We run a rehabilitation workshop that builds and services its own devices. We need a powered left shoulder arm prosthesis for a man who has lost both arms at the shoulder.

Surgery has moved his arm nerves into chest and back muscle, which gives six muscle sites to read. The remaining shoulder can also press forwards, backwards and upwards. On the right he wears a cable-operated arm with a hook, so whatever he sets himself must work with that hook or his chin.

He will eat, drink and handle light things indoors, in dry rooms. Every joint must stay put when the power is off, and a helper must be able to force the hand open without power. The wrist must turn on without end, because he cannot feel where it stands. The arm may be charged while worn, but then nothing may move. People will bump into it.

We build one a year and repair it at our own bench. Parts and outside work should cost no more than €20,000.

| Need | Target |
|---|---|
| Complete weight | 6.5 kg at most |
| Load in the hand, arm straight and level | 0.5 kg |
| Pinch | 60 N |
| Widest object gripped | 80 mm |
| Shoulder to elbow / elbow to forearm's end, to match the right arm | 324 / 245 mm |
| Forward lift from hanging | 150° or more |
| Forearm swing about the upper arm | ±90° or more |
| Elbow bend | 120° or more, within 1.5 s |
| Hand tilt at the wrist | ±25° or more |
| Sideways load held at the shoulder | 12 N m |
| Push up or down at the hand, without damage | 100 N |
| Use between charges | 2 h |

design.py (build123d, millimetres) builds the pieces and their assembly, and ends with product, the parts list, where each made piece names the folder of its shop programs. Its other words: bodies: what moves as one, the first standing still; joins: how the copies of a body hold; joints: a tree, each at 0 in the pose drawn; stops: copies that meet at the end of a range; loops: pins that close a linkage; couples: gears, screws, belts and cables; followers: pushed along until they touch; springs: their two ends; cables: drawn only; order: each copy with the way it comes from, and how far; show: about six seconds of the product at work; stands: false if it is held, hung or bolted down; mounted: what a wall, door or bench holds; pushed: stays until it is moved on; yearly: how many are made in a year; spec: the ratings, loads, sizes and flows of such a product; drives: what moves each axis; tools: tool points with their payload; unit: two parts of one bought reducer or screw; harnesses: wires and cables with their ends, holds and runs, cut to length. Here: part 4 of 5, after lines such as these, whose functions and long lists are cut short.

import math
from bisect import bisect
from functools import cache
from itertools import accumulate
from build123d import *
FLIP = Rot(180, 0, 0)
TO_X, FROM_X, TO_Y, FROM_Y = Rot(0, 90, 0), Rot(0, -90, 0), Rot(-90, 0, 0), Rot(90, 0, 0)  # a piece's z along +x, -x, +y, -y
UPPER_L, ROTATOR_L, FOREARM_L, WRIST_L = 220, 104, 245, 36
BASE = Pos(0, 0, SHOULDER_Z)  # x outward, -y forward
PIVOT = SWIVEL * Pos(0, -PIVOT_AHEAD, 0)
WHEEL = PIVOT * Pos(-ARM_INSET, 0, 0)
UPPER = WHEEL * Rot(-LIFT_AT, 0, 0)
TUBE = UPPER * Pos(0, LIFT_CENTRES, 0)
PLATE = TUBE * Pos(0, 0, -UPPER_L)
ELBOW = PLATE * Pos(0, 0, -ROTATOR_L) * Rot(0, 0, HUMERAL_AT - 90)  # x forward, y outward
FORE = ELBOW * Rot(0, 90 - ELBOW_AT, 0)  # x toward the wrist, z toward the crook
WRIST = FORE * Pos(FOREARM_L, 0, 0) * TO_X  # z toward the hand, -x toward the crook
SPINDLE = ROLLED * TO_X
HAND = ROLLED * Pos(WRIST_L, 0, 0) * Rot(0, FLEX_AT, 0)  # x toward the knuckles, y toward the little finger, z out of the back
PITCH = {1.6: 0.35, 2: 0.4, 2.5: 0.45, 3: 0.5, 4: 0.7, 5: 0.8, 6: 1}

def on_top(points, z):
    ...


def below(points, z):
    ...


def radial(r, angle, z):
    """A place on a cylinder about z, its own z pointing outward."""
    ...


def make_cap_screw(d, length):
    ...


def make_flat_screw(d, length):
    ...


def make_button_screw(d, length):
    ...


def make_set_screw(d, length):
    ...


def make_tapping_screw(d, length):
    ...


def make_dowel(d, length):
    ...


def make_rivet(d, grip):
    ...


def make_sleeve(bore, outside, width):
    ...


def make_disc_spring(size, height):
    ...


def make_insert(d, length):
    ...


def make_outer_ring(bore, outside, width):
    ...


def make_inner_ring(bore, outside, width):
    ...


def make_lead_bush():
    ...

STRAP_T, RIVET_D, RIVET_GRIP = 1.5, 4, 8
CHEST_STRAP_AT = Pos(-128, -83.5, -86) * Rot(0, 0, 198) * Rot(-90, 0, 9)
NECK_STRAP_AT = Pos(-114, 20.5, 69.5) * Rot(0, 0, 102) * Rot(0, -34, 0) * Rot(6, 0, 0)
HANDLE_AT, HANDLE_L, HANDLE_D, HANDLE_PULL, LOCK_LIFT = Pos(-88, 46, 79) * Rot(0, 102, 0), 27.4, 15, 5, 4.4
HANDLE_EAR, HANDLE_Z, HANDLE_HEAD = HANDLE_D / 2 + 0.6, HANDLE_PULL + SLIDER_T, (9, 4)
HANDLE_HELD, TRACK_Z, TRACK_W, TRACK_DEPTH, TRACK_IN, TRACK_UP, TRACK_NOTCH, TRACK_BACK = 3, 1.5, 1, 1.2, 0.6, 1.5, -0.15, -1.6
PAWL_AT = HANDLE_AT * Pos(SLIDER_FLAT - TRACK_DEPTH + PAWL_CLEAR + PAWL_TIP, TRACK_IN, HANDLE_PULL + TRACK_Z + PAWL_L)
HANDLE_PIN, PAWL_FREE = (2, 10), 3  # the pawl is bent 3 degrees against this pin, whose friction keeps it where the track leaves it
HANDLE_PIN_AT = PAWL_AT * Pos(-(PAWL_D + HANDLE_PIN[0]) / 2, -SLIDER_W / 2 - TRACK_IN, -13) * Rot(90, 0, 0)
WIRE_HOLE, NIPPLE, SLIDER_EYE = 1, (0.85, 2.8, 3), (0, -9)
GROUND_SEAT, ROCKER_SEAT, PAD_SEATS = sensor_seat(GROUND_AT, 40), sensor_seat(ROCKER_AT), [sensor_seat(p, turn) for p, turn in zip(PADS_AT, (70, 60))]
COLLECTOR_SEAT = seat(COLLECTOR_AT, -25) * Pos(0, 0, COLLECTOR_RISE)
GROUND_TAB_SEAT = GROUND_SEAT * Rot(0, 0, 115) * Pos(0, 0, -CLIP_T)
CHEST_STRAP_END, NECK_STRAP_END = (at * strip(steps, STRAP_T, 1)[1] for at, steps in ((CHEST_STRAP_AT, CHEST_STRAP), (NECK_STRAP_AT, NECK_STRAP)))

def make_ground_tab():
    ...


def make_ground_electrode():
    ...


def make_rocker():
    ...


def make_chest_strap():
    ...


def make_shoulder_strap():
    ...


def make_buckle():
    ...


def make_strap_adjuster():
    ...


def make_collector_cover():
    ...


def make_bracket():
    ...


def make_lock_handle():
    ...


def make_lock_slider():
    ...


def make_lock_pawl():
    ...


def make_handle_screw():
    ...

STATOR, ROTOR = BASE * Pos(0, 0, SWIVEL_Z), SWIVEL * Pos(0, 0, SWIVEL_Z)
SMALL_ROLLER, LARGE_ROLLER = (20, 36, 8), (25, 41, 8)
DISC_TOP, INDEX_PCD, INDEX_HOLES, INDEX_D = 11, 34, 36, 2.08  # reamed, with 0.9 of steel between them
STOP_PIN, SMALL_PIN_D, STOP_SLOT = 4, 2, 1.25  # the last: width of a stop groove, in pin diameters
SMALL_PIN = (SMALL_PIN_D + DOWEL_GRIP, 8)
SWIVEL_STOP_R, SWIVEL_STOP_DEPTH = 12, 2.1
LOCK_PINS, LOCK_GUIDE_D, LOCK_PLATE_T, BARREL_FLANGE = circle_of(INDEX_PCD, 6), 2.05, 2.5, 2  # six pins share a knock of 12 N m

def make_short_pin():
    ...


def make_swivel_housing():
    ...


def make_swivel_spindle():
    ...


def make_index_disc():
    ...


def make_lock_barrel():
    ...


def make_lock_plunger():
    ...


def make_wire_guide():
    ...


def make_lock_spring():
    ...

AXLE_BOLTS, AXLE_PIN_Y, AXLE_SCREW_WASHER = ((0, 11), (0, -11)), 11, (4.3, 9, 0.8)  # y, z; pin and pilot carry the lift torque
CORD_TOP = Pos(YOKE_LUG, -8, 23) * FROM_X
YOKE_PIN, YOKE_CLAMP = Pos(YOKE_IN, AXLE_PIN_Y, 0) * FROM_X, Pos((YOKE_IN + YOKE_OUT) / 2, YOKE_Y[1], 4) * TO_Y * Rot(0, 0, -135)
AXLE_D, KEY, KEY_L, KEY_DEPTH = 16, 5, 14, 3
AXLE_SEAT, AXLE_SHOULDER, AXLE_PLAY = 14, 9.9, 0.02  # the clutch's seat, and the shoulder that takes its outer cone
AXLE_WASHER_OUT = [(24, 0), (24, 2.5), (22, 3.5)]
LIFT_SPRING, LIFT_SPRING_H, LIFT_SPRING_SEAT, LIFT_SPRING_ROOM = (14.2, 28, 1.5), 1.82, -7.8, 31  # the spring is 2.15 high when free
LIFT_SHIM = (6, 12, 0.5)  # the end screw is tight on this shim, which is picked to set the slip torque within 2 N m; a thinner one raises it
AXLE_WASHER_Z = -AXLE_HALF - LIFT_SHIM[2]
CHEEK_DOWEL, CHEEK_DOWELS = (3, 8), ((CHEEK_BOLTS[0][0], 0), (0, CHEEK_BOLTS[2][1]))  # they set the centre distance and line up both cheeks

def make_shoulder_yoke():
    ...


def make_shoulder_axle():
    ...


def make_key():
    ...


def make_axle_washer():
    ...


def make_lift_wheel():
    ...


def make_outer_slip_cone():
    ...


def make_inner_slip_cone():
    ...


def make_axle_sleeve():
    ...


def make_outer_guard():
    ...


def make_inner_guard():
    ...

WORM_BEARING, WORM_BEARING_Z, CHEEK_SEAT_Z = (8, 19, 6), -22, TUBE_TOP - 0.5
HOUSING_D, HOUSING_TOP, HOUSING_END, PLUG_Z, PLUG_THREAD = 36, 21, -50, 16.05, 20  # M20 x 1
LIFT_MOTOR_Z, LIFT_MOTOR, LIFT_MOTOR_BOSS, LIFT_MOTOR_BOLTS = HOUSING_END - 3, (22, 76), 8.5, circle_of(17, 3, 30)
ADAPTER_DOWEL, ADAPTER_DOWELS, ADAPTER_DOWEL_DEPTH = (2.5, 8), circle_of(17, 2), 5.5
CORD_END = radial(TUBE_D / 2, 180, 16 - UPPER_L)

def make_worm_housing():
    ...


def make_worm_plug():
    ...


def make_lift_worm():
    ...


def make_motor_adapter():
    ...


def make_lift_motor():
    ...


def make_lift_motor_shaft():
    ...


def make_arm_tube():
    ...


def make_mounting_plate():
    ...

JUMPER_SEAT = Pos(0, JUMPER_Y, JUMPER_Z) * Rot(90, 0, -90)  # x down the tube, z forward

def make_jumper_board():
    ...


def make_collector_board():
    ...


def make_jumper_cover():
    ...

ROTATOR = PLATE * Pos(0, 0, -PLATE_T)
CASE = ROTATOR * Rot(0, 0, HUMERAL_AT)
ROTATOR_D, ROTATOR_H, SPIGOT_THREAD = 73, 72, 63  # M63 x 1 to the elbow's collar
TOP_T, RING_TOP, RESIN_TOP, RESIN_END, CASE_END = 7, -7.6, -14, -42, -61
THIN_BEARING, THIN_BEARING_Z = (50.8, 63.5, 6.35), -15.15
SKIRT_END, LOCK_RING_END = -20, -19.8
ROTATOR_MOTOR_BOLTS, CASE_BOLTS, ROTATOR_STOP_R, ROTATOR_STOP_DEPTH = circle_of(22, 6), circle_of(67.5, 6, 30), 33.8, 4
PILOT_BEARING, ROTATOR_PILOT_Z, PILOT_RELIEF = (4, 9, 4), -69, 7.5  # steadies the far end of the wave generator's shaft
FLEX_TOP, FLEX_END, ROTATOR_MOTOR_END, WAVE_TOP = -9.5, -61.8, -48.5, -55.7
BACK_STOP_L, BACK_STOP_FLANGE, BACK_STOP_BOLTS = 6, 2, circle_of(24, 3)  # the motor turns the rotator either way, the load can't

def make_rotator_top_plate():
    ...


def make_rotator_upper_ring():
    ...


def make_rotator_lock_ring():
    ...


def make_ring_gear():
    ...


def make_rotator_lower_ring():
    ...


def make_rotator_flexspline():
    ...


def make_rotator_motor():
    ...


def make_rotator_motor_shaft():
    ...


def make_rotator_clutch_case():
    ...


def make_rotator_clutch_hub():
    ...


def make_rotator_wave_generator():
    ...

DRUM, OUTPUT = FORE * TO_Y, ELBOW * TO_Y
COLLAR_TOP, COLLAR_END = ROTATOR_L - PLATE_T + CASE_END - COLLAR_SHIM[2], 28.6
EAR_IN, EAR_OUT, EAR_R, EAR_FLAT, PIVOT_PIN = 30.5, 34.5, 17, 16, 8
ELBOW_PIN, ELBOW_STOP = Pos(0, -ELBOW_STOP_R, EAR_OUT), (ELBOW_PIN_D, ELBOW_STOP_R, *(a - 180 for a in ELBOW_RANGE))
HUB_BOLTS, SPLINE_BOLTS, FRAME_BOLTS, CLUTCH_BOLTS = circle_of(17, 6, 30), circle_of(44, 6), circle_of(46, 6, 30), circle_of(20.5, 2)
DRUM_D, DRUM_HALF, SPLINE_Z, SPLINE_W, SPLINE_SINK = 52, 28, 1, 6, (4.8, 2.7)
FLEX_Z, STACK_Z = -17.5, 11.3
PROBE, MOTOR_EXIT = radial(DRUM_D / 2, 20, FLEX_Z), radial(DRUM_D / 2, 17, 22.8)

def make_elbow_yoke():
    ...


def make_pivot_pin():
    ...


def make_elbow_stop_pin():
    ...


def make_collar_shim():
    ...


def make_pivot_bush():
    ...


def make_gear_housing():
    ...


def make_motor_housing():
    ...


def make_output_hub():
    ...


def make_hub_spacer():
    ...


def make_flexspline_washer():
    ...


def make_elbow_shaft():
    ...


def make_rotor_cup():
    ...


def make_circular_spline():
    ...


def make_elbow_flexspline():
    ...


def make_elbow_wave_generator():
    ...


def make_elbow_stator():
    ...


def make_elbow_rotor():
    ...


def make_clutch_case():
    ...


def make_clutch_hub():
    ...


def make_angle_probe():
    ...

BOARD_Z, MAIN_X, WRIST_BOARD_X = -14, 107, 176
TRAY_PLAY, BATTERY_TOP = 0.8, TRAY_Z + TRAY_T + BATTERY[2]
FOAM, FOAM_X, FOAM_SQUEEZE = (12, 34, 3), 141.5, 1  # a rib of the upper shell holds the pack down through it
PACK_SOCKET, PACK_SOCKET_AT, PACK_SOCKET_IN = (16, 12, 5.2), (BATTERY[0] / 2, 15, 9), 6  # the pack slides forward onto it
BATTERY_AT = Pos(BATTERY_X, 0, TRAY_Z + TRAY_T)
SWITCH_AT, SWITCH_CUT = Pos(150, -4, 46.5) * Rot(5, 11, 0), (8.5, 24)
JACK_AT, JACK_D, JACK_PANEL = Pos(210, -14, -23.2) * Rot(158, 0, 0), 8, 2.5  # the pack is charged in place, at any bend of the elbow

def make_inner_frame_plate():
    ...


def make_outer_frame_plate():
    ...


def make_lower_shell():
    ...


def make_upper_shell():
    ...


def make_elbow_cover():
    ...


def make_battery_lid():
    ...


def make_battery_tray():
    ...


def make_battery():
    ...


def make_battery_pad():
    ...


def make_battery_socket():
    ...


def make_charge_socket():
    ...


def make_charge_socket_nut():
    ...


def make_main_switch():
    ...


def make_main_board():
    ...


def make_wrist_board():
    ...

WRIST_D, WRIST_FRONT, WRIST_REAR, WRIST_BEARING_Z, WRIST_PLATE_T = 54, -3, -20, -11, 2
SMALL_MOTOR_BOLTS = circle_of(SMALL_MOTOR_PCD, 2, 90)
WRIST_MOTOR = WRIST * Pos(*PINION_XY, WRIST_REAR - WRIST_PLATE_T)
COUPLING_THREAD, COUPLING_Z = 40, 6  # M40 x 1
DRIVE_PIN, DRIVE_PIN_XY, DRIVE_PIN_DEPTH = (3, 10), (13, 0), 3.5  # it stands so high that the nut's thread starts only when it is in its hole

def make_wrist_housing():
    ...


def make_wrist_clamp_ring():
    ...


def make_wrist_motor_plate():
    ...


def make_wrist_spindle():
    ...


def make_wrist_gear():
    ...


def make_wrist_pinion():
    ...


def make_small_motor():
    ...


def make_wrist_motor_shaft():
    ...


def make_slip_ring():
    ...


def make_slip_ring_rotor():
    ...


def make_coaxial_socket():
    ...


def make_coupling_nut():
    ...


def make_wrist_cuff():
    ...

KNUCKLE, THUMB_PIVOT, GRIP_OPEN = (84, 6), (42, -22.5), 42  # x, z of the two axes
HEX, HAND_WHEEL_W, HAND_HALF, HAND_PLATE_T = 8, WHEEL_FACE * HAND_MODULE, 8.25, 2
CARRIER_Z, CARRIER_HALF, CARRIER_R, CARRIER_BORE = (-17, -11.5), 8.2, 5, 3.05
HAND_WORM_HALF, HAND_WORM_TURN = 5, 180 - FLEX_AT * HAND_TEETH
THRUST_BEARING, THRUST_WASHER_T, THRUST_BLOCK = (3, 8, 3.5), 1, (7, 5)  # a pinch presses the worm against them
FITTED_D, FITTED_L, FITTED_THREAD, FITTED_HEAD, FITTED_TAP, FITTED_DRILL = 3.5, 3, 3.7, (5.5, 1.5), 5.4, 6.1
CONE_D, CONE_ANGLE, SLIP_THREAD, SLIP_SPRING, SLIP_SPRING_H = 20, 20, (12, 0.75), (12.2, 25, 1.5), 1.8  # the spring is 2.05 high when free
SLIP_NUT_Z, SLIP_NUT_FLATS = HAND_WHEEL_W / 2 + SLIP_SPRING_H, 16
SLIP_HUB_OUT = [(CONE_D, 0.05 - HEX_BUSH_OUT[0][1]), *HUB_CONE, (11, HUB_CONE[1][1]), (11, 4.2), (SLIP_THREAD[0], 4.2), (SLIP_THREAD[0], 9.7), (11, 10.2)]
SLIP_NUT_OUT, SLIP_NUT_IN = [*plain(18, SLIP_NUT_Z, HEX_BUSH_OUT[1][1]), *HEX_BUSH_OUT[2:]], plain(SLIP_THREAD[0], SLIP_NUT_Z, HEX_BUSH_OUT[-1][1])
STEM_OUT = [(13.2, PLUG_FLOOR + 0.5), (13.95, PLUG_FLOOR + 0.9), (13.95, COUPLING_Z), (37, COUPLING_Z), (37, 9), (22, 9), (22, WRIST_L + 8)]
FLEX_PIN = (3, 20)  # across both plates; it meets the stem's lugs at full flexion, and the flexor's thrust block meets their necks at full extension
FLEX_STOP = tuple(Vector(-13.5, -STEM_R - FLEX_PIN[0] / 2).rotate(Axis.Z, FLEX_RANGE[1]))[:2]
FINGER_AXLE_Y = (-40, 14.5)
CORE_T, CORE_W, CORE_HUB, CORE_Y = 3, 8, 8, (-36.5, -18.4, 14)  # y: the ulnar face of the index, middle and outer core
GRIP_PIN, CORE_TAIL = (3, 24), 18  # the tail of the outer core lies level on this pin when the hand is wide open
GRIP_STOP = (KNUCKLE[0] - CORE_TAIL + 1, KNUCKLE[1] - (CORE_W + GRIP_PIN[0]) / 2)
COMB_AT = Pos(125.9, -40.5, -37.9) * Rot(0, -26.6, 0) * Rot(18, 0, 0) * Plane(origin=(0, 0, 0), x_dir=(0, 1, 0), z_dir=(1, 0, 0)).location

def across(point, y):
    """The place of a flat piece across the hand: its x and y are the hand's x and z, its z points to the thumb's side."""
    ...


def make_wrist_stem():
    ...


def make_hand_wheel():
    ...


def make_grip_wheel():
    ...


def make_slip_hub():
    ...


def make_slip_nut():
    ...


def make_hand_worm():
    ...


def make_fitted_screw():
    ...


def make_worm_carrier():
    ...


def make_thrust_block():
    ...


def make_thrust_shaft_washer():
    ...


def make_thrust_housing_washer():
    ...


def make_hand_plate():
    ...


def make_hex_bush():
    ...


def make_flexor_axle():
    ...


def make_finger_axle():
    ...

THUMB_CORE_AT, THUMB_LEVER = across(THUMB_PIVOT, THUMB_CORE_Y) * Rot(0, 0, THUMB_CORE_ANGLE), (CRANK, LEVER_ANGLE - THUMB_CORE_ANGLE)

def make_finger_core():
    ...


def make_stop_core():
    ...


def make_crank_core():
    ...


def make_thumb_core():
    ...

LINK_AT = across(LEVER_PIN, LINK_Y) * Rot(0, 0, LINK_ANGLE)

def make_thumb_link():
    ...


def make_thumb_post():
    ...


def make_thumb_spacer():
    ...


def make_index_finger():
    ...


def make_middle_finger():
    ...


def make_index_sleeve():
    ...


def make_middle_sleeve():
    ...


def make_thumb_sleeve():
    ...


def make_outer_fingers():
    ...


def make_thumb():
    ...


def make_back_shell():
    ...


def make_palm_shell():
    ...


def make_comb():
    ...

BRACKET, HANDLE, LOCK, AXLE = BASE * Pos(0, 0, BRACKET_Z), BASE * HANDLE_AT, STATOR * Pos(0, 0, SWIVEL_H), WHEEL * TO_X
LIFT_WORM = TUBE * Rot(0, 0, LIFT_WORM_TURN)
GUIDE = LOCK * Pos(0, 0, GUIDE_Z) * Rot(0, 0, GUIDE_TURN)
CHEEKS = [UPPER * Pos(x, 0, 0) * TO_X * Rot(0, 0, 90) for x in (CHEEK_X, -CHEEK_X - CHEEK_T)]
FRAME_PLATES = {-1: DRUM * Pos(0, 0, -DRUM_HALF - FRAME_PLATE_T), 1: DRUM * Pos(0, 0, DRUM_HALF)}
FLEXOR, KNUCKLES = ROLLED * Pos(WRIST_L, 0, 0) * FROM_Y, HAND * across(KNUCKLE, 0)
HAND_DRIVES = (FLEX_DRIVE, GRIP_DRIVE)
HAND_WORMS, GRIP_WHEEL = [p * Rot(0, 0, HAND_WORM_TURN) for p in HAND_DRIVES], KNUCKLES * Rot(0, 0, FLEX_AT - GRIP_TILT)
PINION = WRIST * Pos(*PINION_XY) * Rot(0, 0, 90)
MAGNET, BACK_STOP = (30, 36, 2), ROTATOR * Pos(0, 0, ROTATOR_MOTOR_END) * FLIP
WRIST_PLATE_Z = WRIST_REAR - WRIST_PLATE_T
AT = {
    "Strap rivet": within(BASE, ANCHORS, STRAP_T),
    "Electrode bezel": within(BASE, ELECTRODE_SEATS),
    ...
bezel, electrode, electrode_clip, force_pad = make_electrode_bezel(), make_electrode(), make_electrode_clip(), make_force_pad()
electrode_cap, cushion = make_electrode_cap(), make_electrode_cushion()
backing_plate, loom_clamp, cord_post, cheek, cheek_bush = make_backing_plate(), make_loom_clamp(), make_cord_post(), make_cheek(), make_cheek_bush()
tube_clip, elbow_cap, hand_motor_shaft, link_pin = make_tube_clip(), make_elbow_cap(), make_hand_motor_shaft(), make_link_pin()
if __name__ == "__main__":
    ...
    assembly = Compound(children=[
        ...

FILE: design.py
        BASE * CHEST_STRAP_AT * make_chest_strap(),  # Chest strap-1
        BASE * NECK_STRAP_AT * make_shoulder_strap(),  # Shoulder strap-1
        BASE * CHEST_STRAP_END * make_buckle(),  # Buckle-1
        BASE * NECK_STRAP_END * make_strap_adjuster(),  # Strap adjuster-1
        *[p * make_rivet(RIVET_D, RIVET_GRIP) for p in AT["Strap rivet"]],  # Strap rivet
        *[p * bezel for p in AT["Electrode bezel"]],  # Electrode bezel
        *[p * electrode_cap for p in AT["Electrode cap"]],  # Electrode cap
        *[p * cushion for p in AT["Electrode cushion"]],  # Electrode cushion
        *[p * electrode for p in AT["Electrode"]],  # Electrode
        *[p * electrode_clip for p in AT["Electrode clip"]],  # Electrode clip
        *[p * make_tapping_screw(2.2, 6.5) for p in AT["Electrode screw"]],  # Electrode screw
        *[p * make_tapping_screw(2.2, 6.5) for p in AT["Clip screw"]],  # Clip screw
        BASE * GROUND_TAB_SEAT * make_ground_tab(),  # Ground tab-1
        BASE * GROUND_SEAT * make_ground_electrode(),  # Ground electrode-1
        *[p * force_pad for p in AT["Force pad"]],  # Force pad
        BASE * ROCKER_SEAT * make_rocker(),  # Rocker-1
        BASE * COLLECTOR_SEAT * make_collector_board(),  # Collector board-1
        BASE * COLLECTOR_SEAT * make_collector_cover(),  # Collector cover-1
        *[p * make_tapping_screw(2.2, 9.5) for p in AT["Collector screw"]],  # Collector screw
        BRACKET * make_bracket(),  # Bracket-1
        *[p * backing_plate for p in AT["Backing plate"]],  # Backing plate
        *[p * make_flat_screw(4, 14) for p in AT["Bracket screw"]],  # Bracket screw
        HANDLE * Pos(0, 0, HANDLE_PULL) * make_lock_slider(),  # Lock slider-1
        HANDLE * Pos(0, 0, HANDLE_Z) * make_lock_handle(),  # Lock handle-1
        HANDLE * make_handle_screw(),  # Handle screw-1
        HANDLE * make_insert(4, 8),  # Handle insert-1
        BASE * PAWL_AT * make_lock_pawl(),  # Lock pawl-1
        BASE * HANDLE_PIN_AT * FLIP * make_dowel(*HANDLE_PIN),  # Handle pin-1
        *[p * make_sleeve(*NIPPLE) for p in AT["Wire nipple"]],  # Wire nipple
        *[p * loom_clamp for p in AT["Loom clamp"]],  # Loom clamp
        *[p * make_button_screw(2.5, 5) for p in AT["Clamp screw"]],  # Clamp screw

        STATOR * make_swivel_housing(),  # Swivel housing-1
        *[p * make_button_screw(2.5, 20) for p in AT["Swivel screw"]],  # Swivel screw
        STATOR * make_outer_ring(*LARGE_ROLLER),  # Swivel bearing outer ring-1
        ROTOR * make_inner_ring(*LARGE_ROLLER),  # Swivel bearing inner ring-1
        ROTOR * make_swivel_spindle(),  # Swivel spindle-1
        ROTOR * make_index_disc(),  # Index disc-1
        *[p * make_flat_screw(3, 8) for p in AT["Index disc screw"]],  # Index disc screw
        ROTOR * Pos(-SWIVEL_STOP_R, 0, DISC_TOP) * make_short_pin(),  # Swivel stop pin-1
        LOCK * make_lock_barrel(),  # Lock barrel-1
        LOCK * make_lock_plunger(),  # Lock plunger-1
        *[p * make_dowel(*SMALL_PIN) for p in AT["Lock pin"]],  # Lock pin
        LOCK * Pos(0, 0, LOCK_PLATE_T) * make_lock_spring(),  # Lock spring-1
        GUIDE * make_wire_guide(),  # Wire guide-1

        PIVOT * make_shoulder_yoke(),  # Shoulder yoke-1
        *[p * make_flat_screw(3, 12) for p in AT["Yoke screw"]],  # Yoke screw
        AXLE * make_shoulder_axle(),  # Shoulder axle-1
        PIVOT * YOKE_PIN * FLIP * make_short_pin(),  # Axle pin-1
        *[p * make_sleeve(*AXLE_SCREW_WASHER) for p in AT["Axle screw washer"]],  # Axle screw washer
        *[p * make_button_screw(4, 10) for p in AT["Axle screw"]],  # Axle screw
        *[p * make_dowel(STOP_PIN, 10) for p in AT["Lift stop pin"]],  # Lift stop pin
        WHEEL * Pos(0, AXLE_SEAT / 2 - KEY_DEPTH, 0) * TO_Y * make_key(),  # Key-1
        AXLE * Rot(0, 0, 90) * make_lift_wheel(),  # Lift wheel-1
        AXLE * Rot(0, 0, 90) * make_outer_slip_cone(),  # Outer slip cone-1
        AXLE * Rot(0, 0, 90) * make_inner_slip_cone(),  # Inner slip cone-1
        AXLE * Pos(0, 0, LIFT_SPRING_SEAT) * FLIP * make_disc_spring(LIFT_SPRING, LIFT_SPRING_H),  # Lift disc spring-1
        AXLE * make_axle_sleeve(),  # Axle sleeve-1
        AXLE * Pos(0, 0, AXLE_WASHER_Z) * make_sleeve(*LIFT_SHIM),  # Axle shim-1
        AXLE * Pos(0, 0, AXLE_WASHER_Z) * FLIP * make_axle_washer(),  # Axle washer-1
        AXLE * Pos(0, 0, AXLE_WASHER_Z - AXLE_WASHER_OUT[-1][1]) * FLIP * make_flat_screw(4, 12),  # Axle end screw-1
        *[p * cord_post for p in AT["Cord post"]],  # Cord post
        *[p * cheek for p in CHEEKS],  # Cheek
        *[p * cheek_bush for p in AT["Cheek bush"]],  # Cheek bush
        *[p * make_button_screw(3, 12) for p in AT["Cheek screw"]],  # Cheek screw
        *[p * make_dowel(*CHEEK_DOWEL) for p in AT["Cheek dowel"]],  # Cheek dowel
        UPPER * TO_X * Rot(0, 0, 90) * make_outer_guard(),  # Outer guard-1
        UPPER * TO_X * Rot(0, 0, 90) * make_inner_guard(),  # Inner guard-1
        *[p * make_button_screw(2.5, 8) for p in AT["Guard screw"]],  # Guard screw
        TUBE * make_worm_housing(),  # Worm housing-1
        TUBE * Pos(0, 0, WORM_BEARING_Z) * make_outer_ring(*WORM_BEARING),  # Worm bearing outer ring-1
        TUBE * Pos(0, 0, WORM_BEARING_Z) * make_inner_ring(*WORM_BEARING),  # Worm bearing inner ring-1
        LIFT_WORM * make_lift_worm(),  # Lift worm-1
        *[p * make_set_screw(3, 2.5) for p in AT["Lift worm set screw"]],  # Lift worm set screw
        TUBE * make_worm_plug(),  # Worm plug-1
        TUBE * make_motor_adapter(),  # Motor adapter-1
        *[p * make_dowel(*ADAPTER_DOWEL) for p in AT["Adapter dowel"]],  # Adapter dowel
        *[p * make_flat_screw(2.5, 8) for p in AT["Adapter screw"]],  # Adapter screw
        TUBE * Pos(0, 0, LIFT_MOTOR_Z) * make_lift_motor(),  # Lift motor-1
        TUBE * Pos(0, 0, LIFT_MOTOR_Z) * make_lift_motor_shaft(),  # Lift motor shaft-1
        *[p * make_flat_screw(2, 6) for p in AT["Lift motor screw"]],  # Lift motor screw
        TUBE * make_arm_tube(),  # Arm tube-1
        *[p * make_lead_bush() for p in AT["Lead bush"]],  # Lead bush
        *[p * make_button_screw(4, 8) for p in AT["Tube screw"]],  # Tube screw
        *[p * tube_clip for p in AT["Tube clip"]],  # Tube clip
        TUBE * JUMPER_SEAT * make_jumper_board(),  # Jumper board-1
        TUBE * JUMPER_SEAT * make_jumper_cover(),  # Jumper cover-1
        *[p * make_tapping_screw(2.2, 9.5) for p in AT["Jumper screw"]],  # Jumper screw
        PLATE * make_mounting_plate(),  # Mounting plate-1
        *[p * make_flat_screw(3, 8) for p in AT["Mounting screw"]],  # Mounting screw

        ROTATOR * make_rotator_top_plate(),  # Rotator top plate-1
        ROTATOR * Pos(0, 0, THIN_BEARING_Z) * make_inner_ring(*THIN_BEARING),  # Rotator bearing inner ring-1
        CASE * Pos(0, 0, THIN_BEARING_Z) * make_outer_ring(*THIN_BEARING),  # Rotator bearing outer ring-1
        ROTATOR * make_rotator_lock_ring(),  # Rotator lock ring-1
        ROTATOR * make_rotator_flexspline(),  # Rotator flexspline-1
        ROTATOR * make_rotator_motor(),  # Rotator motor-1
        *[p * make_cap_screw(3, 10) for p in AT["Rotator motor screw"]],  # Rotator motor screw
        BACK_STOP * make_rotator_motor_shaft(),  # Rotator motor shaft-1
        BACK_STOP * make_rotator_clutch_case(),  # Rotator clutch case-1
        BACK_STOP * make_rotator_clutch_hub(),  # Rotator clutch hub-1
        *[p * make_flat_screw(2, 5) for p in AT["Rotator clutch screw"]],  # Rotator clutch screw
        ROTATOR * Pos(0, 0, WAVE_TOP) * FLIP * make_rotator_wave_generator(),  # Rotator wave generator-1
        CASE * make_rotator_upper_ring(),  # Rotator upper ring-1
        CASE * make_ring_gear(),  # Ring gear-1
        CASE * make_rotator_lower_ring(),  # Rotator lower ring-1
        *[p * make_cap_screw(2, 35) for p in AT["Case screw"]],  # Case screw

        ELBOW * make_elbow_yoke(),  # Elbow yoke-1
        ELBOW * Pos(0, 0, COLLAR_TOP) * make_collar_shim(),  # Collar shim-1
        OUTPUT * ELBOW_PIN * make_elbow_stop_pin(),  # Elbow stop pin-1
        *[p * make_set_screw(4, 5) for p in AT["Collar set screw"]],  # Collar set screw
        *[p * make_flat_screw(3, 10) for p in AT["Ear screw"]],  # Ear screw
        OUTPUT * Pos(0, 0, EAR_OUT - 8) * make_pivot_pin(),  # Pivot pin-1
        *[p * elbow_cap for p in AT["Elbow cap"]],  # Elbow cap
        OUTPUT * make_output_hub(),  # Output hub-1
        OUTPUT * Pos(0, 0, -EAR_IN) * make_hub_spacer(),  # Hub spacer-1
        OUTPUT * Pos(0, 0, -19.6) * make_sleeve(*MAGNET),  # Ring magnet-1
        OUTPUT * Pos(0, 0, -DRUM_HALF) * make_inner_ring(*LARGE_ROLLER),  # Elbow bearing inner ring-1
        DRUM * Pos(0, 0, -DRUM_HALF) * make_outer_ring(*LARGE_ROLLER),  # Elbow bearing outer ring-1
        OUTPUT * Pos(0, 0, -19.5) * make_outer_ring(*PILOT_BEARING),  # Pilot bearing outer ring-1
        DRUM * Pos(0, 0, -19.5) * make_inner_ring(*PILOT_BEARING),  # Pilot bearing inner ring-1
        CASE * Pos(0, 0, ROTATOR_PILOT_Z) * make_outer_ring(*PILOT_BEARING),  # Pilot bearing outer ring-2
        ROTATOR * Pos(0, 0, ROTATOR_PILOT_Z) * make_inner_ring(*PILOT_BEARING),  # Pilot bearing inner ring-2
        OUTPUT * Pos(0, 0, SPLINE_Z) * make_elbow_flexspline(),  # Elbow flexspline-1
        OUTPUT * Pos(0, 0, FLEX_Z + 3) * make_flexspline_washer(),  # Flexspline washer-1
        *[p * make_cap_screw(3, 10) for p in AT["Flexspline screw"]],  # Flexspline screw
        DRUM * Pos(0, 0, SPLINE_Z) * make_circular_spline(),  # Circular spline-1
        DRUM * Pos(0, 0, SPLINE_Z) * make_elbow_wave_generator(),  # Elbow wave generator-1
        *[p * make_set_screw(3, 4) for p in AT["Wave generator set screw"]],  # Wave generator set screw
        DRUM * make_elbow_shaft(),  # Elbow shaft-1
        DRUM * make_gear_housing(),  # Gear housing-1
        DRUM * make_motor_housing(),  # Motor housing-1
        *[p * make_cap_screw(2.5, 30) for p in AT["Spline screw"]],  # Spline screw
        DRUM * Pos(0, 0, STACK_Z) * make_elbow_stator(),  # Elbow stator-1
        DRUM * Pos(0, 0, STACK_Z) * make_elbow_rotor(),  # Elbow rotor-1
        DRUM * make_rotor_cup(),  # Rotor cup-1
        DRUM * make_clutch_case(),  # Clutch case-1
        DRUM * make_clutch_hub(),  # Clutch hub-1
        *[p * make_flat_screw(2, 5) for p in AT["Clutch screw"]],  # Clutch screw
        DRUM * Pos(0, 0, 26) * make_pivot_bush(),  # Pivot bush-1
        DRUM * PROBE * make_angle_probe(),  # Angle sensor-1

        FRAME_PLATES[-1] * make_inner_frame_plate(),  # Inner frame plate-1
        FRAME_PLATES[1] * make_outer_frame_plate(),  # Outer frame plate-1
        *[p * make_flat_screw(2, 6) for p in AT["Frame screw"]],  # Frame screw
        FORE * make_lower_shell(),  # Lower shell-1
        FORE * make_upper_shell(),  # Upper shell-1
        FORE * make_elbow_cover(),  # Elbow cover-1
        *[p * make_cap_screw(2, 6) for p in AT["Shell screw"]],  # Shell screw
        *[p * make_flat_screw(2.5, 8) for p in AT["Skin screw"]],  # Skin screw
        FORE * make_battery_tray(),  # Battery tray-1
        *[p * make_tapping_screw(2.2, 6.5) for p in AT["Tray screw"]],  # Tray screw
        FORE * BATTERY_AT * make_battery(),  # Battery-1
        FORE * Pos(FOAM_X, 0, BATTERY_TOP) * make_battery_pad(),  # Battery pad-1
        FORE * BATTERY_AT * Pos(*PACK_SOCKET_AT) * make_battery_socket(),  # Battery socket-1
        FORE * make_battery_lid(),  # Battery lid-1
        FORE * SWITCH_AT * make_main_switch(),  # Main switch-1
        FORE * JACK_AT * make_charge_socket(),  # Charge socket-1
        FORE * JACK_AT * FLIP * Pos(0, 0, JACK_PANEL) * make_charge_socket_nut(),  # Charge socket nut-1
        FORE * Pos(MAIN_X, 0, BOARD_Z) * make_main_board(),  # Main board-1
        FORE * Pos(WRIST_BOARD_X, 0, BOARD_Z) * make_wrist_board(),  # Wrist board-1
        *[p * make_tapping_screw(2.2, 6.5) for p in AT["Board screw"]],  # Board screw

        WRIST * make_wrist_housing(),  # Wrist housing-1
        WRIST * Pos(0, 0, WRIST_BEARING_Z) * make_outer_ring(*SMALL_ROLLER),  # Roller bearing outer ring-1
        SPINDLE * Pos(0, 0, WRIST_BEARING_Z) * make_inner_ring(*SMALL_ROLLER),  # Roller bearing inner ring-1
        *[p * make_button_screw(3, 8) for p in AT["Wrist screw"]],  # Wrist screw
        WRIST * Pos(0, 0, WRIST_FRONT) * make_wrist_clamp_ring(),  # Wrist clamp ring-1
        *[p * make_flat_screw(2, 6) for p in AT["Clamp ring screw"]],  # Clamp ring screw
        WRIST * Pos(0, 0, WRIST_PLATE_Z) * make_wrist_motor_plate(),  # Wrist motor plate-1
        *[p * make_cap_screw(2, 6) for p in AT["Motor plate screw"]],  # Motor plate screw
        WRIST_MOTOR * make_small_motor(),  # Wrist motor-1
        PINION * Pos(0, 0, WRIST_PLATE_Z) * make_wrist_motor_shaft(),  # Wrist motor shaft-1
        *[p * make_cap_screw(1.6, 5) for p in AT["Wrist motor screw"]],  # Wrist motor screw
        PINION * make_wrist_pinion(),  # Wrist pinion-1
        *[p * make_set_screw(2, 2.5) for p in AT["Pinion set screw"]],  # Pinion set screw
        SPINDLE * make_wrist_gear(),  # Wrist gear-1
        *[p * make_flat_screw(2, 10) for p in AT["Wrist gear screw"]],  # Wrist gear screw
        WRIST * Pos(0, 0, WRIST_PLATE_Z) * make_slip_ring(),  # Slip ring-1
        SPINDLE * Pos(0, 0, WRIST_PLATE_Z) * make_slip_ring_rotor(),  # Slip ring rotor-1
        *[p * make_cap_screw(2, 4) for p in AT["Slip ring screw"]],  # Slip ring screw
        SPINDLE * make_wrist_spindle(),  # Wrist spindle-1
        SPINDLE * Pos(*DRIVE_PIN_XY, COUPLING_Z - DRIVE_PIN_DEPTH) * make_dowel(*DRIVE_PIN),  # Drive pin-1
        SPINDLE * make_coupling_nut(),  # Coupling nut-1
        SPINDLE * make_wrist_cuff(),  # Wrist cuff-1
        SPINDLE * make_wrist_stem(),  # Wrist stem-1
        SPINDLE * Pos(0, 0, STEM_OUT[0][1]) * make_coaxial_socket(),  # Coaxial socket-1

        FLEXOR * make_flexor_axle(),  # Flexor axle-1
        HAND * across(KNUCKLE, FINGER_AXLE_Y[1]) * make_finger_axle(),  # Finger axle-1
        FLEXOR * make_hand_wheel(),  # Hand wheel-1
        GRIP_WHEEL * make_grip_wheel(),  # Grip wheel-1
        KNUCKLES * make_slip_hub(),  # Slip hub-1
        KNUCKLES * Pos(0, 0, HAND_WHEEL_W / 2) * make_disc_spring(SLIP_SPRING, SLIP_SPRING_H),  # Disc spring-1
        KNUCKLES * make_slip_nut(),  # Slip nut-1
        *[p * make_hex_bush() for p in AT["Hex bush"]],  # Hex bush
        *[HAND * across((0, 0), y) * make_hand_plate() for y in (-HAND_HALF, HAND_HALF + HAND_PLATE_T)],  # Hand plate
        HAND * across(FLEX_STOP, FLEX_PIN[1] / 2) * make_dowel(*FLEX_PIN),  # Flexor stop pin-1
        HAND * across(GRIP_STOP, CORE_Y[2]) * make_dowel(*GRIP_PIN),  # Grip stop pin-1
        *[p * make_worm_carrier() for p in HAND_DRIVES],  # Worm carrier

        *[p * make_thrust_block() for p in HAND_DRIVES],  # Thrust block
        *[p * Pos(0, 0, HAND_WORM_HALF) * make_thrust_shaft_washer() for p in HAND_DRIVES],  # Thrust bearing shaft washer
        *[p * Pos(0, 0, HAND_WORM_HALF + THRUST_BEARING[2] - THRUST_WASHER_T) * make_thrust_housing_washer() for p in HAND_DRIVES],  # Thrust bearing housing washer
        *[p * make_button_screw(2.5, 6) for p in AT["Carrier screw"]],  # Carrier screw
        *[p * make_fitted_screw() for p in AT["Fitted screw"]],  # Fitted screw
        *[p * make_hand_worm() for p in HAND_WORMS],  # Hand worm
        *[p * make_set_screw(2, 2.5) for p in AT["Hand worm set screw"]],  # Hand worm set screw
        *[p * Pos(0, 0, CARRIER_Z[0]) * make_small_motor() for p in HAND_DRIVES],  # Hand motor
        *[p * Pos(0, 0, CARRIER_Z[0]) * hand_motor_shaft for p in HAND_DRIVES],  # Hand motor shaft
        *[p * make_cap_screw(1.6, 8) for p in AT["Hand motor screw"]],  # Hand motor screw
        HAND * across(KNUCKLE, CORE_Y[0]) * make_finger_core(),  # Finger core-1
        HAND * across(KNUCKLE, CORE_Y[2]) * make_stop_core(),  # Stop core-1
        HAND * across(KNUCKLE, CORE_Y[1]) * make_crank_core(),  # Crank core-1
        HAND * THUMB_CORE_AT * make_thumb_core(),  # Thumb core-1
        HAND * LINK_AT * make_thumb_link(),  # Thumb link-1
        *[p * link_pin for p in AT["Link pin"]],  # Link pin
        HAND * across(THUMB_PIVOT, 0) * make_thumb_post(),  # Thumb post-1
        HAND * THUMB_CORE_AT * make_thumb_spacer(),  # Thumb spacer-1
        HAND * make_index_finger(),  # Index finger-1
        HAND * make_middle_finger(),  # Middle finger-1
        HAND * make_outer_fingers(),  # Outer fingers-1
        HAND * make_thumb(),  # Thumb-1
        *[p * make_cap_screw(2.5, 5) for p in AT["Digit screw"]],  # Digit screw
        HAND * make_index_sleeve(),  # Index sleeve-1
        HAND * make_middle_sleeve(),  # Middle sleeve-1
        HAND * make_thumb_sleeve(),  # Thumb sleeve-1
        HAND * make_back_shell(),  # Back shell-1
        HAND * make_palm_shell(),  # Palm shell-1
        *[p * make_cap_screw(2, 5) for p in AT["Palm screw"]],  # Palm screw
        *[p * make_tapping_screw(2.2, 6.5) for p in AT["Palm tie screw"]],  # Palm tie screw
        HAND * COMB_AT * make_comb(),  # Comb-1
    ])


# ---------------------------------------------------------------- product
def spot(place, *point):
    return [round(v, 3) for v in (place * Pos(*point) if point else place).position]


def way(place, *direction):
    return [round(v, 5) for v in (place * Pos(*(direction or (0, 0, 1)))).position - place.position]


def copies(*names):
    """A copy's name, or all the copies of a piece."""
    return [c for n in names for c in ([n] if n[-1].isdigit() else [f"{n}-{k + 1}" for k in range(len(AT.get(n, [n])))])]


def thread(d, place, length, pitch=None, male=False):
    return {"male": male, "d": d, "pitch": pitch or PITCH[d], "from": spot(place), "to": spot(place, 0, 0, -length)}


def tapped(d, places, length):
    return {"threads": [thread(d, p, length) for p in places]}


def made(material, finish, *names, **more):
    return {n: {"folder": n.lower().replace(" ", "_"), "material": material, "finish": finish, **more} for n in names}


def standard(name, *names, finish="stainless steel"):
    return {n: {"bought": name, "finish": finish} for n in names}


def unit(name, finish, material, grams, **more):
    """A bought unit; grams maps each of its parts to its mass, and the rest holds for the first."""
    return {n: {"bought": name, "finish": finish, "material": material, "grams": g, **(more if k == 0 else {})} for k, (n, g) in enumerate(grams.items())}


def put(names, place=None, direction=(0, 0, 1), travel=40):
    names = [names] if isinstance(names, str) else names
    return {"put": names if names[0][0] == "@" else copies(*names), **({"from": way(place, *direction), "travel": travel} if place else {})}


def lead(names, place, *moves):
    """A step with several straight moves, from its place outward."""
    return {**put(names), "path": [way(place, *move) for move in moves]}


def drive_in(name, first=1, last=None, travel=20):
    """Steps that bring in fasteners along their own axes, those of one direction together."""
    steps = {}
    for k, place in list(enumerate(AT[name], 1))[first - 1:last]:
        steps.setdefault(tuple(way(place)), []).append(f"{name}-{k}")
    return [{"put": names, "from": list(direction), "travel": travel} for direction, names in steps.items()]


def group(name, *steps):
    return {"group": name, "steps": list(steps)}


def hinge(name, on, moves, place, axis=(0, 0, 1), span=None, drawn=0, **more):
    return {"name": name, "type": "hinge", "on": on, "moves": moves, "at": spot(place), "axis": way(place, *axis), **({"range": [a - drawn for a in span]} if span else {}), **more}


ALU, HARD_ALU, SHEET_ALU, BRONZE, STEEL, TOUGH, INOX, SHEET_INOX = ("aluminium 6061-T6", "aluminium 7075-T6", "aluminium 5052-H32", "phosphor bronze", "steel C45", "alloy steel 42CrMo4",
                                                                  "stainless steel 303", "stainless steel 304")
HARDENED = "hardened steel, 60 HRC"
GOLD, SKIN, GLOVE, GLOVE_SOFT, BROWN = "gold anodised", "#c98552 plastic", "#d2b592 plastic", "#d2b592 rubber", "#7d4a2e plastic"
X, Y, BACK, LEFT, UNDER = (1, 0, 0), (0, 1, 0), (-1, 0, 0), (0, -1, 0), (0, 0, -1)
SMALL_TAPS = tapped(1.6, on_top(SMALL_MOTOR_BOLTS, 0), 4)

PIECES = {
    **made("PA12", "#39444a plastic", "Socket frame", "Collector cover"),
    **made("silicone", "#f0ede6 rubber", "Socket liner"),
    **made("fabric", "white fabric", "Chest strap", "Shoulder strap"),
    **made("PA12", "#b9ab94 plastic", "Electrode bezel"),
    **made("PA12", "#d8d2c6 plastic", "Electrode cap"),
    **made("PA12", "#9a9a98 plastic", "Lock handle"),
    **made("PA12", "black plastic", "Loom clamp", "Tube clip", "Battery tray"),
    **made("PA12", BROWN, "Jumper cover", "Elbow cover", "Battery lid"),
    **made("PA12", SKIN, "Lower shell", "Upper shell", "Elbow cap"),
    **made("PA12", GLOVE, "Wrist cuff", "Back shell", "Palm shell", "Index finger", "Middle finger", "Outer fingers", "Thumb"),
    **made("PPSU", "#b5742a plastic", "Ring gear"),
    **made("FR4", "green", "Collector board", "Jumper board", "Main board", "Wrist board"),
    **made(SHEET_ALU, GOLD, "Bracket"),
    **made(SHEET_INOX, "stainless steel", "Backing plate", "Electrode clip", "Ground tab", "Inner frame plate", "Outer frame plate", "Wrist clamp ring", "Wrist motor plate", "Flexspline washer",
           "Hand plate", "Thumb link", "Wire guide", "Collar shim"),
    **made(HARD_ALU, GOLD, "Swivel housing", "Lock barrel", "Cheek", "Axle washer", "Outer guard", "Inner guard"),
    **made(HARD_ALU, GOLD, "Shoulder yoke", **tapped(4, [CORD_TOP], 5)),
    **made(HARD_ALU, GOLD, "Worm housing", threads=[thread(PLUG_THREAD, Pos(0, 0, HOUSING_TOP), 6, 1)]),
    **made(ALU, "aluminium", "Arm tube", "Rotator upper ring", "Gear housing", "Motor housing", "Wrist housing", "Rotor cup"),
    **made(INOX, "stainless steel", "Mounting plate", **tapped(4, [Pos(0, 0, UPPER_L) * CORD_END], 8)),
    **made(ALU, "aluminium", "Rotator top plate", threads=[thread(50, Pos(0, 0, -16.2), 3.8, 0.75, True)]),
    **made(ALU, "aluminium", "Rotator lock ring", threads=[thread(50, Pos(0, 0, THIN_BEARING_Z), THIN_BEARING_Z - LOCK_RING_END, 0.75)]),
    **made(ALU, "aluminium", "Rotator lower ring", threads=[thread(SPIGOT_THREAD, Pos(0, 0, CASE_END - 2), 9, 1, True)]),
    **made(HARD_ALU, "aluminium", "Elbow yoke", threads=[thread(SPIGOT_THREAD, Pos(0, 0, COLLAR_TOP), 9.5, 1)]),
    **made(HARD_ALU, "aluminium", "Coupling nut", threads=[thread(COUPLING_THREAD, Pos(0, 0, 7), 6.5, 1)]),
    **made(INOX, "stainless steel", "Wrist spindle", threads=[thread(COUPLING_THREAD, Pos(0, 0, COUPLING_Z), COUPLING_Z, 1, True)]),
    **made(INOX, "stainless steel", "Cord post", threads=[thread(4, Pos(0, 0, -1.2), 4.8, male=True)]),
    **made(INOX, "stainless steel", "Swivel spindle", "Output hub", "Hub spacer", "Elbow shaft", "Wrist stem", "Motor adapter"),
    **made(TOUGH, "steel", "Index disc", "Lock plunger", "Shoulder axle", "Lift worm", "Hand worm", "Pivot pin", "Elbow stop pin", "Thumb post"),
    **made(TOUGH, "zinc steel", "Finger core", "Stop core", "Crank core", "Thumb core"),
    **made(TOUGH, "steel", "Swivel stop pin", "Axle pin", folder="swivel_stop_pin"),
    **made(STEEL, "steel", "Flexor axle", "Finger axle", "Wrist pinion"),
    **made(BRONZE, "bronze", "Lift wheel", "Worm plug", "Wrist gear", "Hand wheel", "Grip wheel", "Worm carrier", "Thrust block", "Hex bush", "Link pin", "Thumb spacer", "Cheek bush", "Pivot bush",
           "Lock slider"),
    **made(BRONZE, "bronze", "Slip nut", threads=[thread(SLIP_THREAD[0], Pos(0, 0, SLIP_NUT_IN[1][1]), SLIP_NUT_IN[1][1] - SLIP_NUT_Z, SLIP_THREAD[1])]),
    **made(TOUGH, "steel", "Slip hub", threads=[thread(SLIP_THREAD[0], Pos(0, 0, SLIP_HUB_OUT[-1][1]), 6, SLIP_THREAD[1], True)]),
    **made("spring steel", "steel", "Lock spring"),
    **made("stainless spring steel 301", "stainless steel", "Lock pawl"),
    **made(TOUGH, "yellow zinc steel", "Outer slip cone", "Inner slip cone"),
    **made(TOUGH, "steel", "Axle sleeve"),
    **standard("RIVET 4x8", "Strap rivet"),
    **standard("ISO7380 M2.5x5", "Clamp screw"),
    **standard("ISO7380 M2.5x6", "Carrier screw"),
    **standard("ISO7380 M2.5x8", "Guard screw"),
    **standard("ISO7380 M2.5x20", "Swivel screw"),
    **standard("ISO7380 M3x8", "Wrist screw"),
    **standard("ISO7380 M3x12", "Cheek screw"),
    **standard("ISO7380 M4x8", "Tube screw", finish="blackened steel"),
    **standard("ISO7380 M4x10", "Axle screw"),
    **standard("ISO7089 M4", "Axle screw washer"),
    **standard("INSERT M4x8", "Handle insert", finish="brass"),
    **standard("ISO4762 M1.6x5", "Wrist motor screw"),
    **standard("ISO4762 M1.6x8", "Hand motor screw"),
    **standard("ISO4762 M2x4", "Slip ring screw"),
    **standard("ISO4762 M2x5", "Palm screw"),
    **standard("ISO4762 M2x6", "Motor plate screw", "Shell screw"),
    **standard("ISO4762 M2x35", "Case screw"),
    **standard("ISO4762 M2.5x5", "Digit screw"),
    **standard("ISO2338 2x10", "Handle pin"),
    **standard("ISO4762 M2.5x30", "Spline screw"),
    **standard("ISO4762 M3x10", "Rotator motor screw"),
    **standard("ISO4762 M3x10", "Flexspline screw", finish="blackened steel"),  # class 12.9, tightened to 2 N m on dry, degreased faces
    **standard("ISO10642 M2x5", "Clutch screw", "Rotator clutch screw"),
    **standard("ISO10642 M2x6", "Lift motor screw", "Frame screw", "Clamp ring screw"),
    **standard("ISO10642 M2x10", "Wrist gear screw"),
    **standard("ISO10642 M2.5x8", "Skin screw", "Adapter screw"),
    **standard("ISO10642 M3x8", "Index disc screw", "Mounting screw"),
    **standard("ISO10642 M3x10", "Ear screw"),
    **standard("ISO10642 M3x12", "Yoke screw"),
    **standard("ISO10642 M4x12", "Axle end screw", finish="zinc steel"),  # class 10.9, tightened to 3 N m
    **standard("ISO10642 M4x14", "Bracket screw"),
    **standard("ISO4026 M2x2.5", "Hand worm set screw", "Pinion set screw"),
    **standard("ISO4026 M3x2.5", "Lift worm set screw"),
    **standard("ISO4026 M3x4", "Wave generator set screw"),
    **unit("brass-tipped set screw M4 x 5", "stainless steel", "stainless steel", {"Collar set screw": 0.4}, threads=[thread(4, Location(), 5, male=True)]),
    **standard("TAPPING 2.2x6.5", "Electrode screw", "Clip screw", "Tray screw", "Palm tie screw", "Board screw"),
    **standard("TAPPING 2.2x9.5", "Jumper screw", "Collector screw"),
    **standard("JACK 5.5x2.1", "Charge socket", finish="black plastic"),
    **standard("ISO4035 M8x1", "Charge socket nut"),
    **standard("ISO2338 3x10", "Drive pin"),
    **unit("hardened oversize dowel pin 2.02 x 8, steel, ground", "steel", HARDENED, {"Lock pin": 0.2}),
    **unit("hardened dowel pin 2.5 m6 x 8, steel, ISO 8734", "steel", HARDENED, {"Adapter dowel": 0.3}),
    **unit("hardened dowel pin 3 m6 x 8, steel, ISO 8734", "steel", HARDENED, {"Cheek dowel": 0.45}),
    **unit("hardened dowel pin 3 m6 x 20, steel, ISO 8734", "steel", HARDENED, {"Flexor stop pin": 1.1}),
    **unit("hardened dowel pin 3 m6 x 24, steel, ISO 8734", "steel", HARDENED, {"Grip stop pin": 1.3}),
    **unit("disc spring 25 x 12.2 x 1.5, drawn as fitted, at 1840 N", "blackened steel", "spring steel 51CrV4", {"Disc spring": 4.4}),
    **unit("disc spring DIN 2093 A, 28 x 14.2 x 1.5, drawn as fitted, at 2000 N", "blackened steel", "spring steel 51CrV4", {"Lift disc spring": 5.4}),
    **unit("shim ring 6 x 12 x 0.5, steel, DIN 988", "steel", "steel", {"Axle shim": 0.33}),
    **unit("thrust ball bearing F3-8M, 3 x 8 x 3.5, 0.93 kN static", "steel", "steel", {"Thrust bearing housing washer": 0.3, "Thrust bearing shaft washer": 0.6}),
    **unit("hardened dowel pin 4 m6 x 10, steel, ISO 8734", "steel", HARDENED, {"Lift stop pin": 1}),
    **unit("self-adhesive foam pad 12 x 34 x 3", "black rubber", "foam", {"Battery pad": 0.2}),
    **unit("parallel key DIN 6885 B 5 x 5 x 14", "steel", "steel", {"Key": 2.7}),
    **unit("solder nipple 2.8 x 3 for 0.8 mm wire rope", "brass", "brass", {"Wire nipple": 0.15}),
    **unit("shoulder screw 5 x 25, M4", "stainless steel", "stainless steel", {"Handle screw": 6.5}, threads=[thread(4, Location(), 7, male=True)]),
    **unit("shoulder screw 3.5 x 3, M2.5, low head", "stainless steel", "stainless steel", {"Fitted screw": 0.6}, threads=[thread(2.5, Pos(0, 0, -FITTED_L), FITTED_THREAD, male=True)]),
    **unit("side-release buckle with ladder lock for 30 mm webbing, with rivet tab", "white plastic", "acetal (POM)", {"Buckle": 9}),
    **unit("ladder lock for 25 mm webbing, with rivet tab", "white plastic", "acetal (POM)", {"Strap adjuster": 4}),
    **unit("nylon lead-through bush for a 6 mm hole", "black plastic", "PA6", {"Lead bush": 0.05}),
    **unit("EMG electrode with amplifier and solder pads, 27 x 18 x 9.5, 5 V 1 mA", "dark grey plastic", "ABS", {"Electrode": 9}),
    **unit("foam pad 13 x 16 x 3, adhesive on both sides", "black rubber", "foam", {"Electrode cushion": 0.15}),
    **unit("reference dome electrode with lead, 18 mm", "white plastic", "ABS", {"Ground electrode": 4}),
    **unit("force-sensing touch pad, 20 mm", "black plastic", "ABS", {"Force pad": 1.5}),
    **unit("rocker switch, on-off-on, 5 V 0.1 A", "black plastic", "ABS", {"Rocker": 4}),
    **unit("main rocker switch, 24 V 10 A", "#d01c20 plastic", "PA6", {"Main switch": 4}),
    **unit("slide-in lithium pack 11.1 V 2 Ah 15 A with balancing protection board and thermistor", "#2a4fa0 plastic", "lithium cell", {"Battery": 130}),
    **unit("blind-mate battery connector, 3 poles, 15 A, solder cups", "yellow plastic", "PA6", {"Battery socket": 1.5}),
    **unit("crossed roller bearing 20 x 36 x 8, split outer ring, 3.1 kN", "steel", "steel", {"Roller bearing outer ring": 23.6, "Roller bearing inner ring": 16.4}),
    **unit("crossed roller bearing 25 x 41 x 8, 3.6 kN", "steel", "steel", {"Elbow bearing outer ring": 28, "Elbow bearing inner ring": 22}),
    **unit("crossed roller bearing 25 x 41 x 8, sealed and preloaded, 3.6 kN", "steel", "steel", {"Swivel bearing outer ring": 28, "Swivel bearing inner ring": 22}),
    **unit("four-point thin-section bearing 50.8 x 63.5 x 6.35, sealed", "steel", "steel", {"Rotator bearing outer ring": 23, "Rotator bearing inner ring": 22}),
    **unit("angular-contact ball bearing 719/8, 8 x 19 x 6", "steel", "steel", {"Worm bearing outer ring": 4.2, "Worm bearing inner ring": 3}),
    **unit("ball bearing 684, 4 x 9 x 4", "steel", "steel", {"Pilot bearing outer ring": 0.6, "Pilot bearing inner ring": 0.4}),
    **unit("DC gear motor 22 mm, 12 V 25 W, planetary 84 to 1, 2 N m at 2.4 A", "steel", "steel", {"Lift motor": 160, "Lift motor shaft": 3}, **tapped(2, on_top(LIFT_MOTOR_BOLTS, 0), 4)),
    **unit("DC motor 39 x 39, rare-earth, 12 V 15 W, 0.08 N m at 2 A", "steel", "steel", {"Rotator motor": 235, "Rotator motor shaft": 1.2},
           threads=[*[thread(3, p, 5) for p in on_top(ROTATOR_MOTOR_BOLTS, FLEX_TOP)], *[thread(2, p, 4) for p in below(BACK_STOP_BOLTS, ROTATOR_MOTOR_END)]]),
    **unit("two-way back-stop roller clutch, 18 x 6, flanged, 0.2 N m", "steel", "steel", {"Rotator clutch case": 13, "Rotator clutch hub": 5}),
    **unit("strain wave flexspline and wave generator of an elbow drive, 200 teeth", "steel", "steel", {"Rotator flexspline": 42, "Rotator wave generator": 50}),
    **unit("strain wave reducer, cup component set 14, 100 to 1, 7.8 N m", "steel", "steel", {"Elbow wave generator": 32, "Elbow flexspline": 16, "Circular spline": 42},
           **tapped(3, [radial(7.3, 0, 8)], 4.3)),
    **unit("frameless torque motor 40 x 8, bore 17, 12 V, 0.1 N m at 2.5 A, 1.6 ohm, Hall sensors", "copper", "steel", {"Elbow stator": 61, "Elbow rotor": 22.4}),
    **unit("two-way back-stop roller clutch, 14 mm, 0.3 N m", "steel", "steel", {"Clutch case": 14, "Clutch hub": 5}, **tapped(2, on_top(CLUTCH_BOLTS, 26), 3)),
    **unit("ring magnet 30 x 36 x 2, diametric", "black", "magnet", {"Ring magnet": 4.6}),
    **unit("Hall angle sensor probe, 4 mm, 5 V", "black plastic", "ABS", {"Angle sensor": 0.4}),
    **unit("DC gear motor 16 mm, 12 V 3 W, planetary 325 to 1, 0.3 N m", "steel", "steel", {"Wrist motor": 48, "Wrist motor shaft": 1}, **SMALL_TAPS),
    **unit("DC gear motor 16 mm, 12 V 8 W, planetary 84 to 1, 0.34 N m, 0.95 at peak, long shaft", "steel", "steel", {"Hand motor": 52, "Hand motor shaft": 2}, **SMALL_TAPS),
    **unit("capsule slip ring 12.4 mm with coaxial wrist plug, 4 ways, 2 A", "black plastic", "ABS", {"Slip ring": 4, "Slip ring rotor": 3}),
    **unit("coaxial wrist socket 10 x 9, 4 ways, 2 A", "black plastic", "ABS", {"Coaxial socket": 1.5}),
    **unit("silicone finger sleeve, 1 mm wall, size S", GLOVE_SOFT, "silicone", {"Index sleeve": 4}),
    **unit("silicone finger sleeve, 1 mm wall, size M", GLOVE_SOFT, "silicone", {"Middle sleeve": 4.5}),
    **unit("silicone finger sleeve, 1 mm wall, size L", GLOVE_SOFT, "silicone", {"Thumb sleeve": 4}),
    **unit("pocket comb, 140 long", "#a8923c plastic", "acetate", {"Comb": 20}, prop=True),
}

BODIES = {
    "socket": copies("Socket frame"),
    "slider": copies("Lock slider", "Lock handle", "Wire nipple-1"),
    "pawl": copies("Lock pawl"),
    "plunger": copies("Lock plunger", "Lock pin", "Wire nipple-2"),
    "yoke": copies("Shoulder yoke", "Yoke screw", "Swivel spindle", "Swivel bearing inner ring", "Index disc", "Index disc screw", "Swivel stop pin", "Shoulder axle", "Axle screw", "Key",
                   "Lift wheel", "Outer slip cone", "Inner slip cone", "Lift disc spring", "Axle sleeve", "Axle shim",
                   "Axle washer", "Axle end screw", "Cord post-1", "Axle pin", "Axle screw washer", "Loom clamp-2", "Clamp screw-2"),
    "upper arm": copies("Arm tube", "Lead bush-1", "Cheek-1", "Cheek-2", "Cheek bush", "Cheek screw", "Outer guard", "Inner guard", "Guard screw", "Worm housing", "Worm bearing outer ring", "Worm plug", "Motor adapter", "Adapter screw", "Lift motor",
                        "Lift motor screw", "Tube screw", "Tube clip", "Jumper board", "Jumper cover", "Jumper screw", "Mounting plate", "Mounting screw", "Cord post-2", "Loom clamp-3",
                        "Clamp screw-3", "Rotator top plate", "Rotator bearing inner ring", "Rotator lock ring", "Rotator flexspline", "Rotator motor", "Rotator motor screw", "Lift stop pin",
                        "Rotator clutch case", "Rotator clutch screw", "Adapter dowel", "Cheek dowel", "Loom clamp-4", "Clamp screw-4"),
    "lift worm": copies("Lift worm", "Lift worm set screw", "Lift motor shaft", "Worm bearing inner ring"),
    "rotator input": copies("Rotator wave generator", "Rotator clutch hub", "Rotator motor shaft", "Pilot bearing inner ring-2"),
    "elbow yoke": copies("Elbow yoke", "Rotator upper ring", "Rotator bearing outer ring", "Ring gear", "Rotator lower ring", "Case screw", "Collar set screw", "Ear screw",
                         "Pivot pin", "Elbow cap", "Output hub", "Hub spacer", "Ring magnet", "Elbow bearing inner ring", "Pilot bearing outer ring", "Elbow flexspline", "Flexspline washer",
                         "Flexspline screw", "Pilot bearing outer ring-2", "Collar shim", "Elbow stop pin"),
    "forearm": copies("Gear housing", "Motor housing", "Elbow bearing outer ring", "Circular spline", "Spline screw", "Elbow stator", "Clutch case", "Clutch screw", "Pivot bush", "Angle sensor",
                      "Inner frame plate", "Outer frame plate", "Frame screw", "Lower shell", "Upper shell", "Elbow cover", "Shell screw", "Skin screw", "Battery tray", "Tray screw", "Battery",
                      "Main switch", "Main board", "Wrist board", "Board screw", "Wrist housing", "Wrist screw", "Roller bearing outer ring", "Wrist clamp ring", "Clamp ring screw",
                      "Wrist motor plate", "Motor plate screw", "Wrist motor", "Wrist motor screw", "Slip ring", "Slip ring screw", "Lead bush-2", "Battery pad", "Battery socket", "Battery lid",
                      "Charge socket", "Charge socket nut"),
    "elbow input": copies("Elbow shaft", "Elbow wave generator", "Wave generator set screw", "Pilot bearing inner ring", "Elbow rotor", "Rotor cup", "Clutch hub"),
    "wrist pinion": copies("Wrist pinion", "Pinion set screw", "Wrist motor shaft"),
    "wrist": copies("Wrist spindle", "Roller bearing inner ring", "Wrist gear", "Wrist gear screw", "Slip ring rotor", "Drive pin", "Coupling nut", "Wrist cuff", "Wrist stem", "Flexor axle",
                    "Hand wheel-1", "Hex bush-1", "Hex bush-2", "Lead bush-3", "Coaxial socket"),
    "hand": copies("Hand plate-1", "Hand plate-2", "Worm carrier-1", "Worm carrier-2", "Carrier screw", "Hand motor-1", "Hand motor-2", "Hand motor screw", "Thumb post", "Fitted screw",
                   "Back shell", "Palm shell", "Palm screw", "Palm tie screw", "Flexor stop pin", "Grip stop pin", "Thrust block-1", "Thrust block-2",
                   "Thrust bearing housing washer-1", "Thrust bearing housing washer-2"),
    "flexor worm": copies("Hand worm-1", "Hand worm set screw-1", "Hand motor shaft-1", "Thrust bearing shaft washer-1"),
    "grip worm": copies("Hand worm-2", "Hand worm set screw-2", "Hand motor shaft-2", "Thrust bearing shaft washer-2"),
    "fingers": copies("Finger axle", "Grip wheel", "Slip hub", "Disc spring", "Slip nut", "Hex bush-3", "Finger core-1", "Stop core-1", "Crank core", "Link pin-1", "Index finger", "Middle finger", "Outer fingers",
                      "Index sleeve", "Middle sleeve", "Digit screw-2", "Digit screw-3", "Digit screw-4"),
    "link": copies("Thumb link"),
    "thumb": copies("Thumb", "Thumb sleeve", "Thumb core", "Thumb spacer", "Digit screw-1", "Link pin-2", "Comb"),
}

SLEEVES, SLEEVED = ("Index sleeve", "Middle sleeve", "Thumb sleeve"), ("Index finger", "Middle finger", "Thumb")
PRESSED = [("Handle insert", "Socket frame"),  # knurled and melted in
           *[(pin, "Lock plunger") for pin in copies("Lock pin")], ("Swivel stop pin", "Index disc"), ("Axle pin", "Shoulder axle"),
           *[(f"{part}-{k}", f"Cheek-{k}") for part in ("Cheek bush", "Lift stop pin") for k in (1, 2)], ("Worm bearing inner ring", "Lift worm"),
           *[(pin, "Motor adapter") for pin in copies("Adapter dowel")], *[(pin, f"Cheek-{1 + k // 2}") for k, pin in enumerate(copies("Cheek dowel"))],
           ("Flexor axle", "Hand wheel"), ("Flexor axle", "Wrist stem"), ("Thumb spacer", "Thumb core"),
           ("Pilot bearing outer ring-2", "Rotator lower ring"), ("Pivot pin", "Elbow yoke"), ("Pivot bush", "Motor housing"),
           ("Pilot bearing outer ring", "Output hub"), ("Pilot bearing inner ring", "Elbow shaft"), ("Rotor cup", "Clutch hub"), ("Elbow stop pin", "Elbow yoke"),
           ("Drive pin", "Wrist spindle"), *[(part, f"Hand plate-{k}") for part in ("Thumb post", "Flexor stop pin", "Grip stop pin") for k in (1, 2)], ("Link pin-1", "Crank core"),
           ("Link pin-2", "Thumb core"), *zip(copies("Lead bush"), ("Arm tube", "Motor housing", "Wrist stem")),
           *zip(SLEEVES, SLEEVED)]  # the sleeves are rolled on, and grip by their stretch
# Every screw in metal is set with medium thread-lock, which isn't listed as a join
GLUED = [  # silicone or adhesive tape, which peels off for service
    *[pair for a, b in (("Electrode", "Electrode cushion"), ("Electrode cushion", "Electrode cap"), ("Electrode cap", "Electrode bezel")) for pair in zip(copies(a), copies(b))],
    *[(part, "Socket frame") for part in copies("Ground electrode", "Force pad", "Rocker")],
    *[(cap, "Elbow yoke") for cap in copies("Elbow cap")], ("Angle sensor", "Gear housing"), ("Main switch", "Upper shell"), ("Battery pad", "Battery"), ("Slip ring rotor", "Wrist spindle"),
    # retaining compound, which lets go when warmed
    ("Wire guide", "Lock barrel"), ("Worm bearing outer ring", "Worm housing"), ("Worm plug", "Worm housing"), ("Lift worm", "Lift motor shaft"), ("Rotator wave generator", "Rotator clutch hub"),
    ("Wrist pinion", "Wrist motor shaft"), ("Ring magnet", "Output hub"), ("Elbow stator", "Motor housing"), ("Elbow rotor", "Rotor cup"), *[(f"Hand worm-{k}", f"Hand motor shaft-{k}") for k in (1, 2)],
    *[(part, "Flexor axle") for part in ("Hex bush-1", "Hex bush-2")],
    *[(part, "Finger axle") for part in ("Slip hub", "Hex bush-3", "Finger core-1", "Stop core-1", "Crank core")],
    *[(part, "Arm tube") for part in ("Worm housing", "Mounting plate")],  # the bond carries the torque; the tube screws only secure it
    # epoxy
    *[(bezel, "Socket frame") for bezel in copies("Electrode bezel")], *[(clip, "Arm tube") for clip in copies("Tube clip")], ("Wrist cuff", "Coupling nut"), ("Coaxial socket", "Wrist stem"),
    ("Battery socket", "Battery tray"), ("Handle pin", "Socket frame"), ("Outer guard", "Cheek-1"), ("Inner guard", "Cheek-2"), ("Lock handle", "Lock slider"), ("Wire nipple-1", "Lock slider")]

AS_DRAWN = dict.fromkeys(("swivel", "shoulder lift", "humeral rotation", "elbow", "wrist rotation", "wrist flexion"), 0)
RELEASED = {"handle": HANDLE_HELD}
OFFERING = {"swivel": 30, "shoulder lift": 30, "humeral rotation": 15, "elbow": -75, "wrist flexion": 5, "wrist rotation": 110}
ORDER = [
    group("swivel", put("Swivel spindle"), put(["Swivel bearing inner ring", "Swivel bearing outer ring"], ROTOR), put("Index disc", ROTOR), put("Swivel stop pin", ROTOR),
          *drive_in("Index disc screw")),
    group("plunger", put("Lock plunger"), put(["Lock pin", "Wire nipple-2"], LOCK, UNDER)),
    group("lock", put("Lock barrel"), put("Wire guide", LOCK)),
    group("outer cheek", put("Cheek-1"), put(["Cheek bush-1", "Lift stop pin-1"], UPPER, BACK), put("Outer guard", UPPER, BACK), *drive_in("Guard screw", 1, 1)),
    group("inner cheek", put("Cheek-2"), put(["Cheek bush-2", "Lift stop pin-2"], UPPER, X), put("Inner guard", UPPER, X), *drive_in("Guard screw", 2, 2)),
    group("adapter", put("Motor adapter"), *drive_in("Adapter dowel")),
    group("lift motor", put(["Lift motor", "Lift motor shaft"]), put("@adapter", TUBE), *drive_in("Lift motor screw")),
    group("worm drive", put("Worm housing"), put(["Worm bearing outer ring", "Worm bearing inner ring"], TUBE, travel=50), put("Lift worm", TUBE, travel=70), put("Worm plug", TUBE),
          put("@lift motor", TUBE, UNDER), *drive_in("Adapter screw"), *drive_in("Lift worm set screw")),
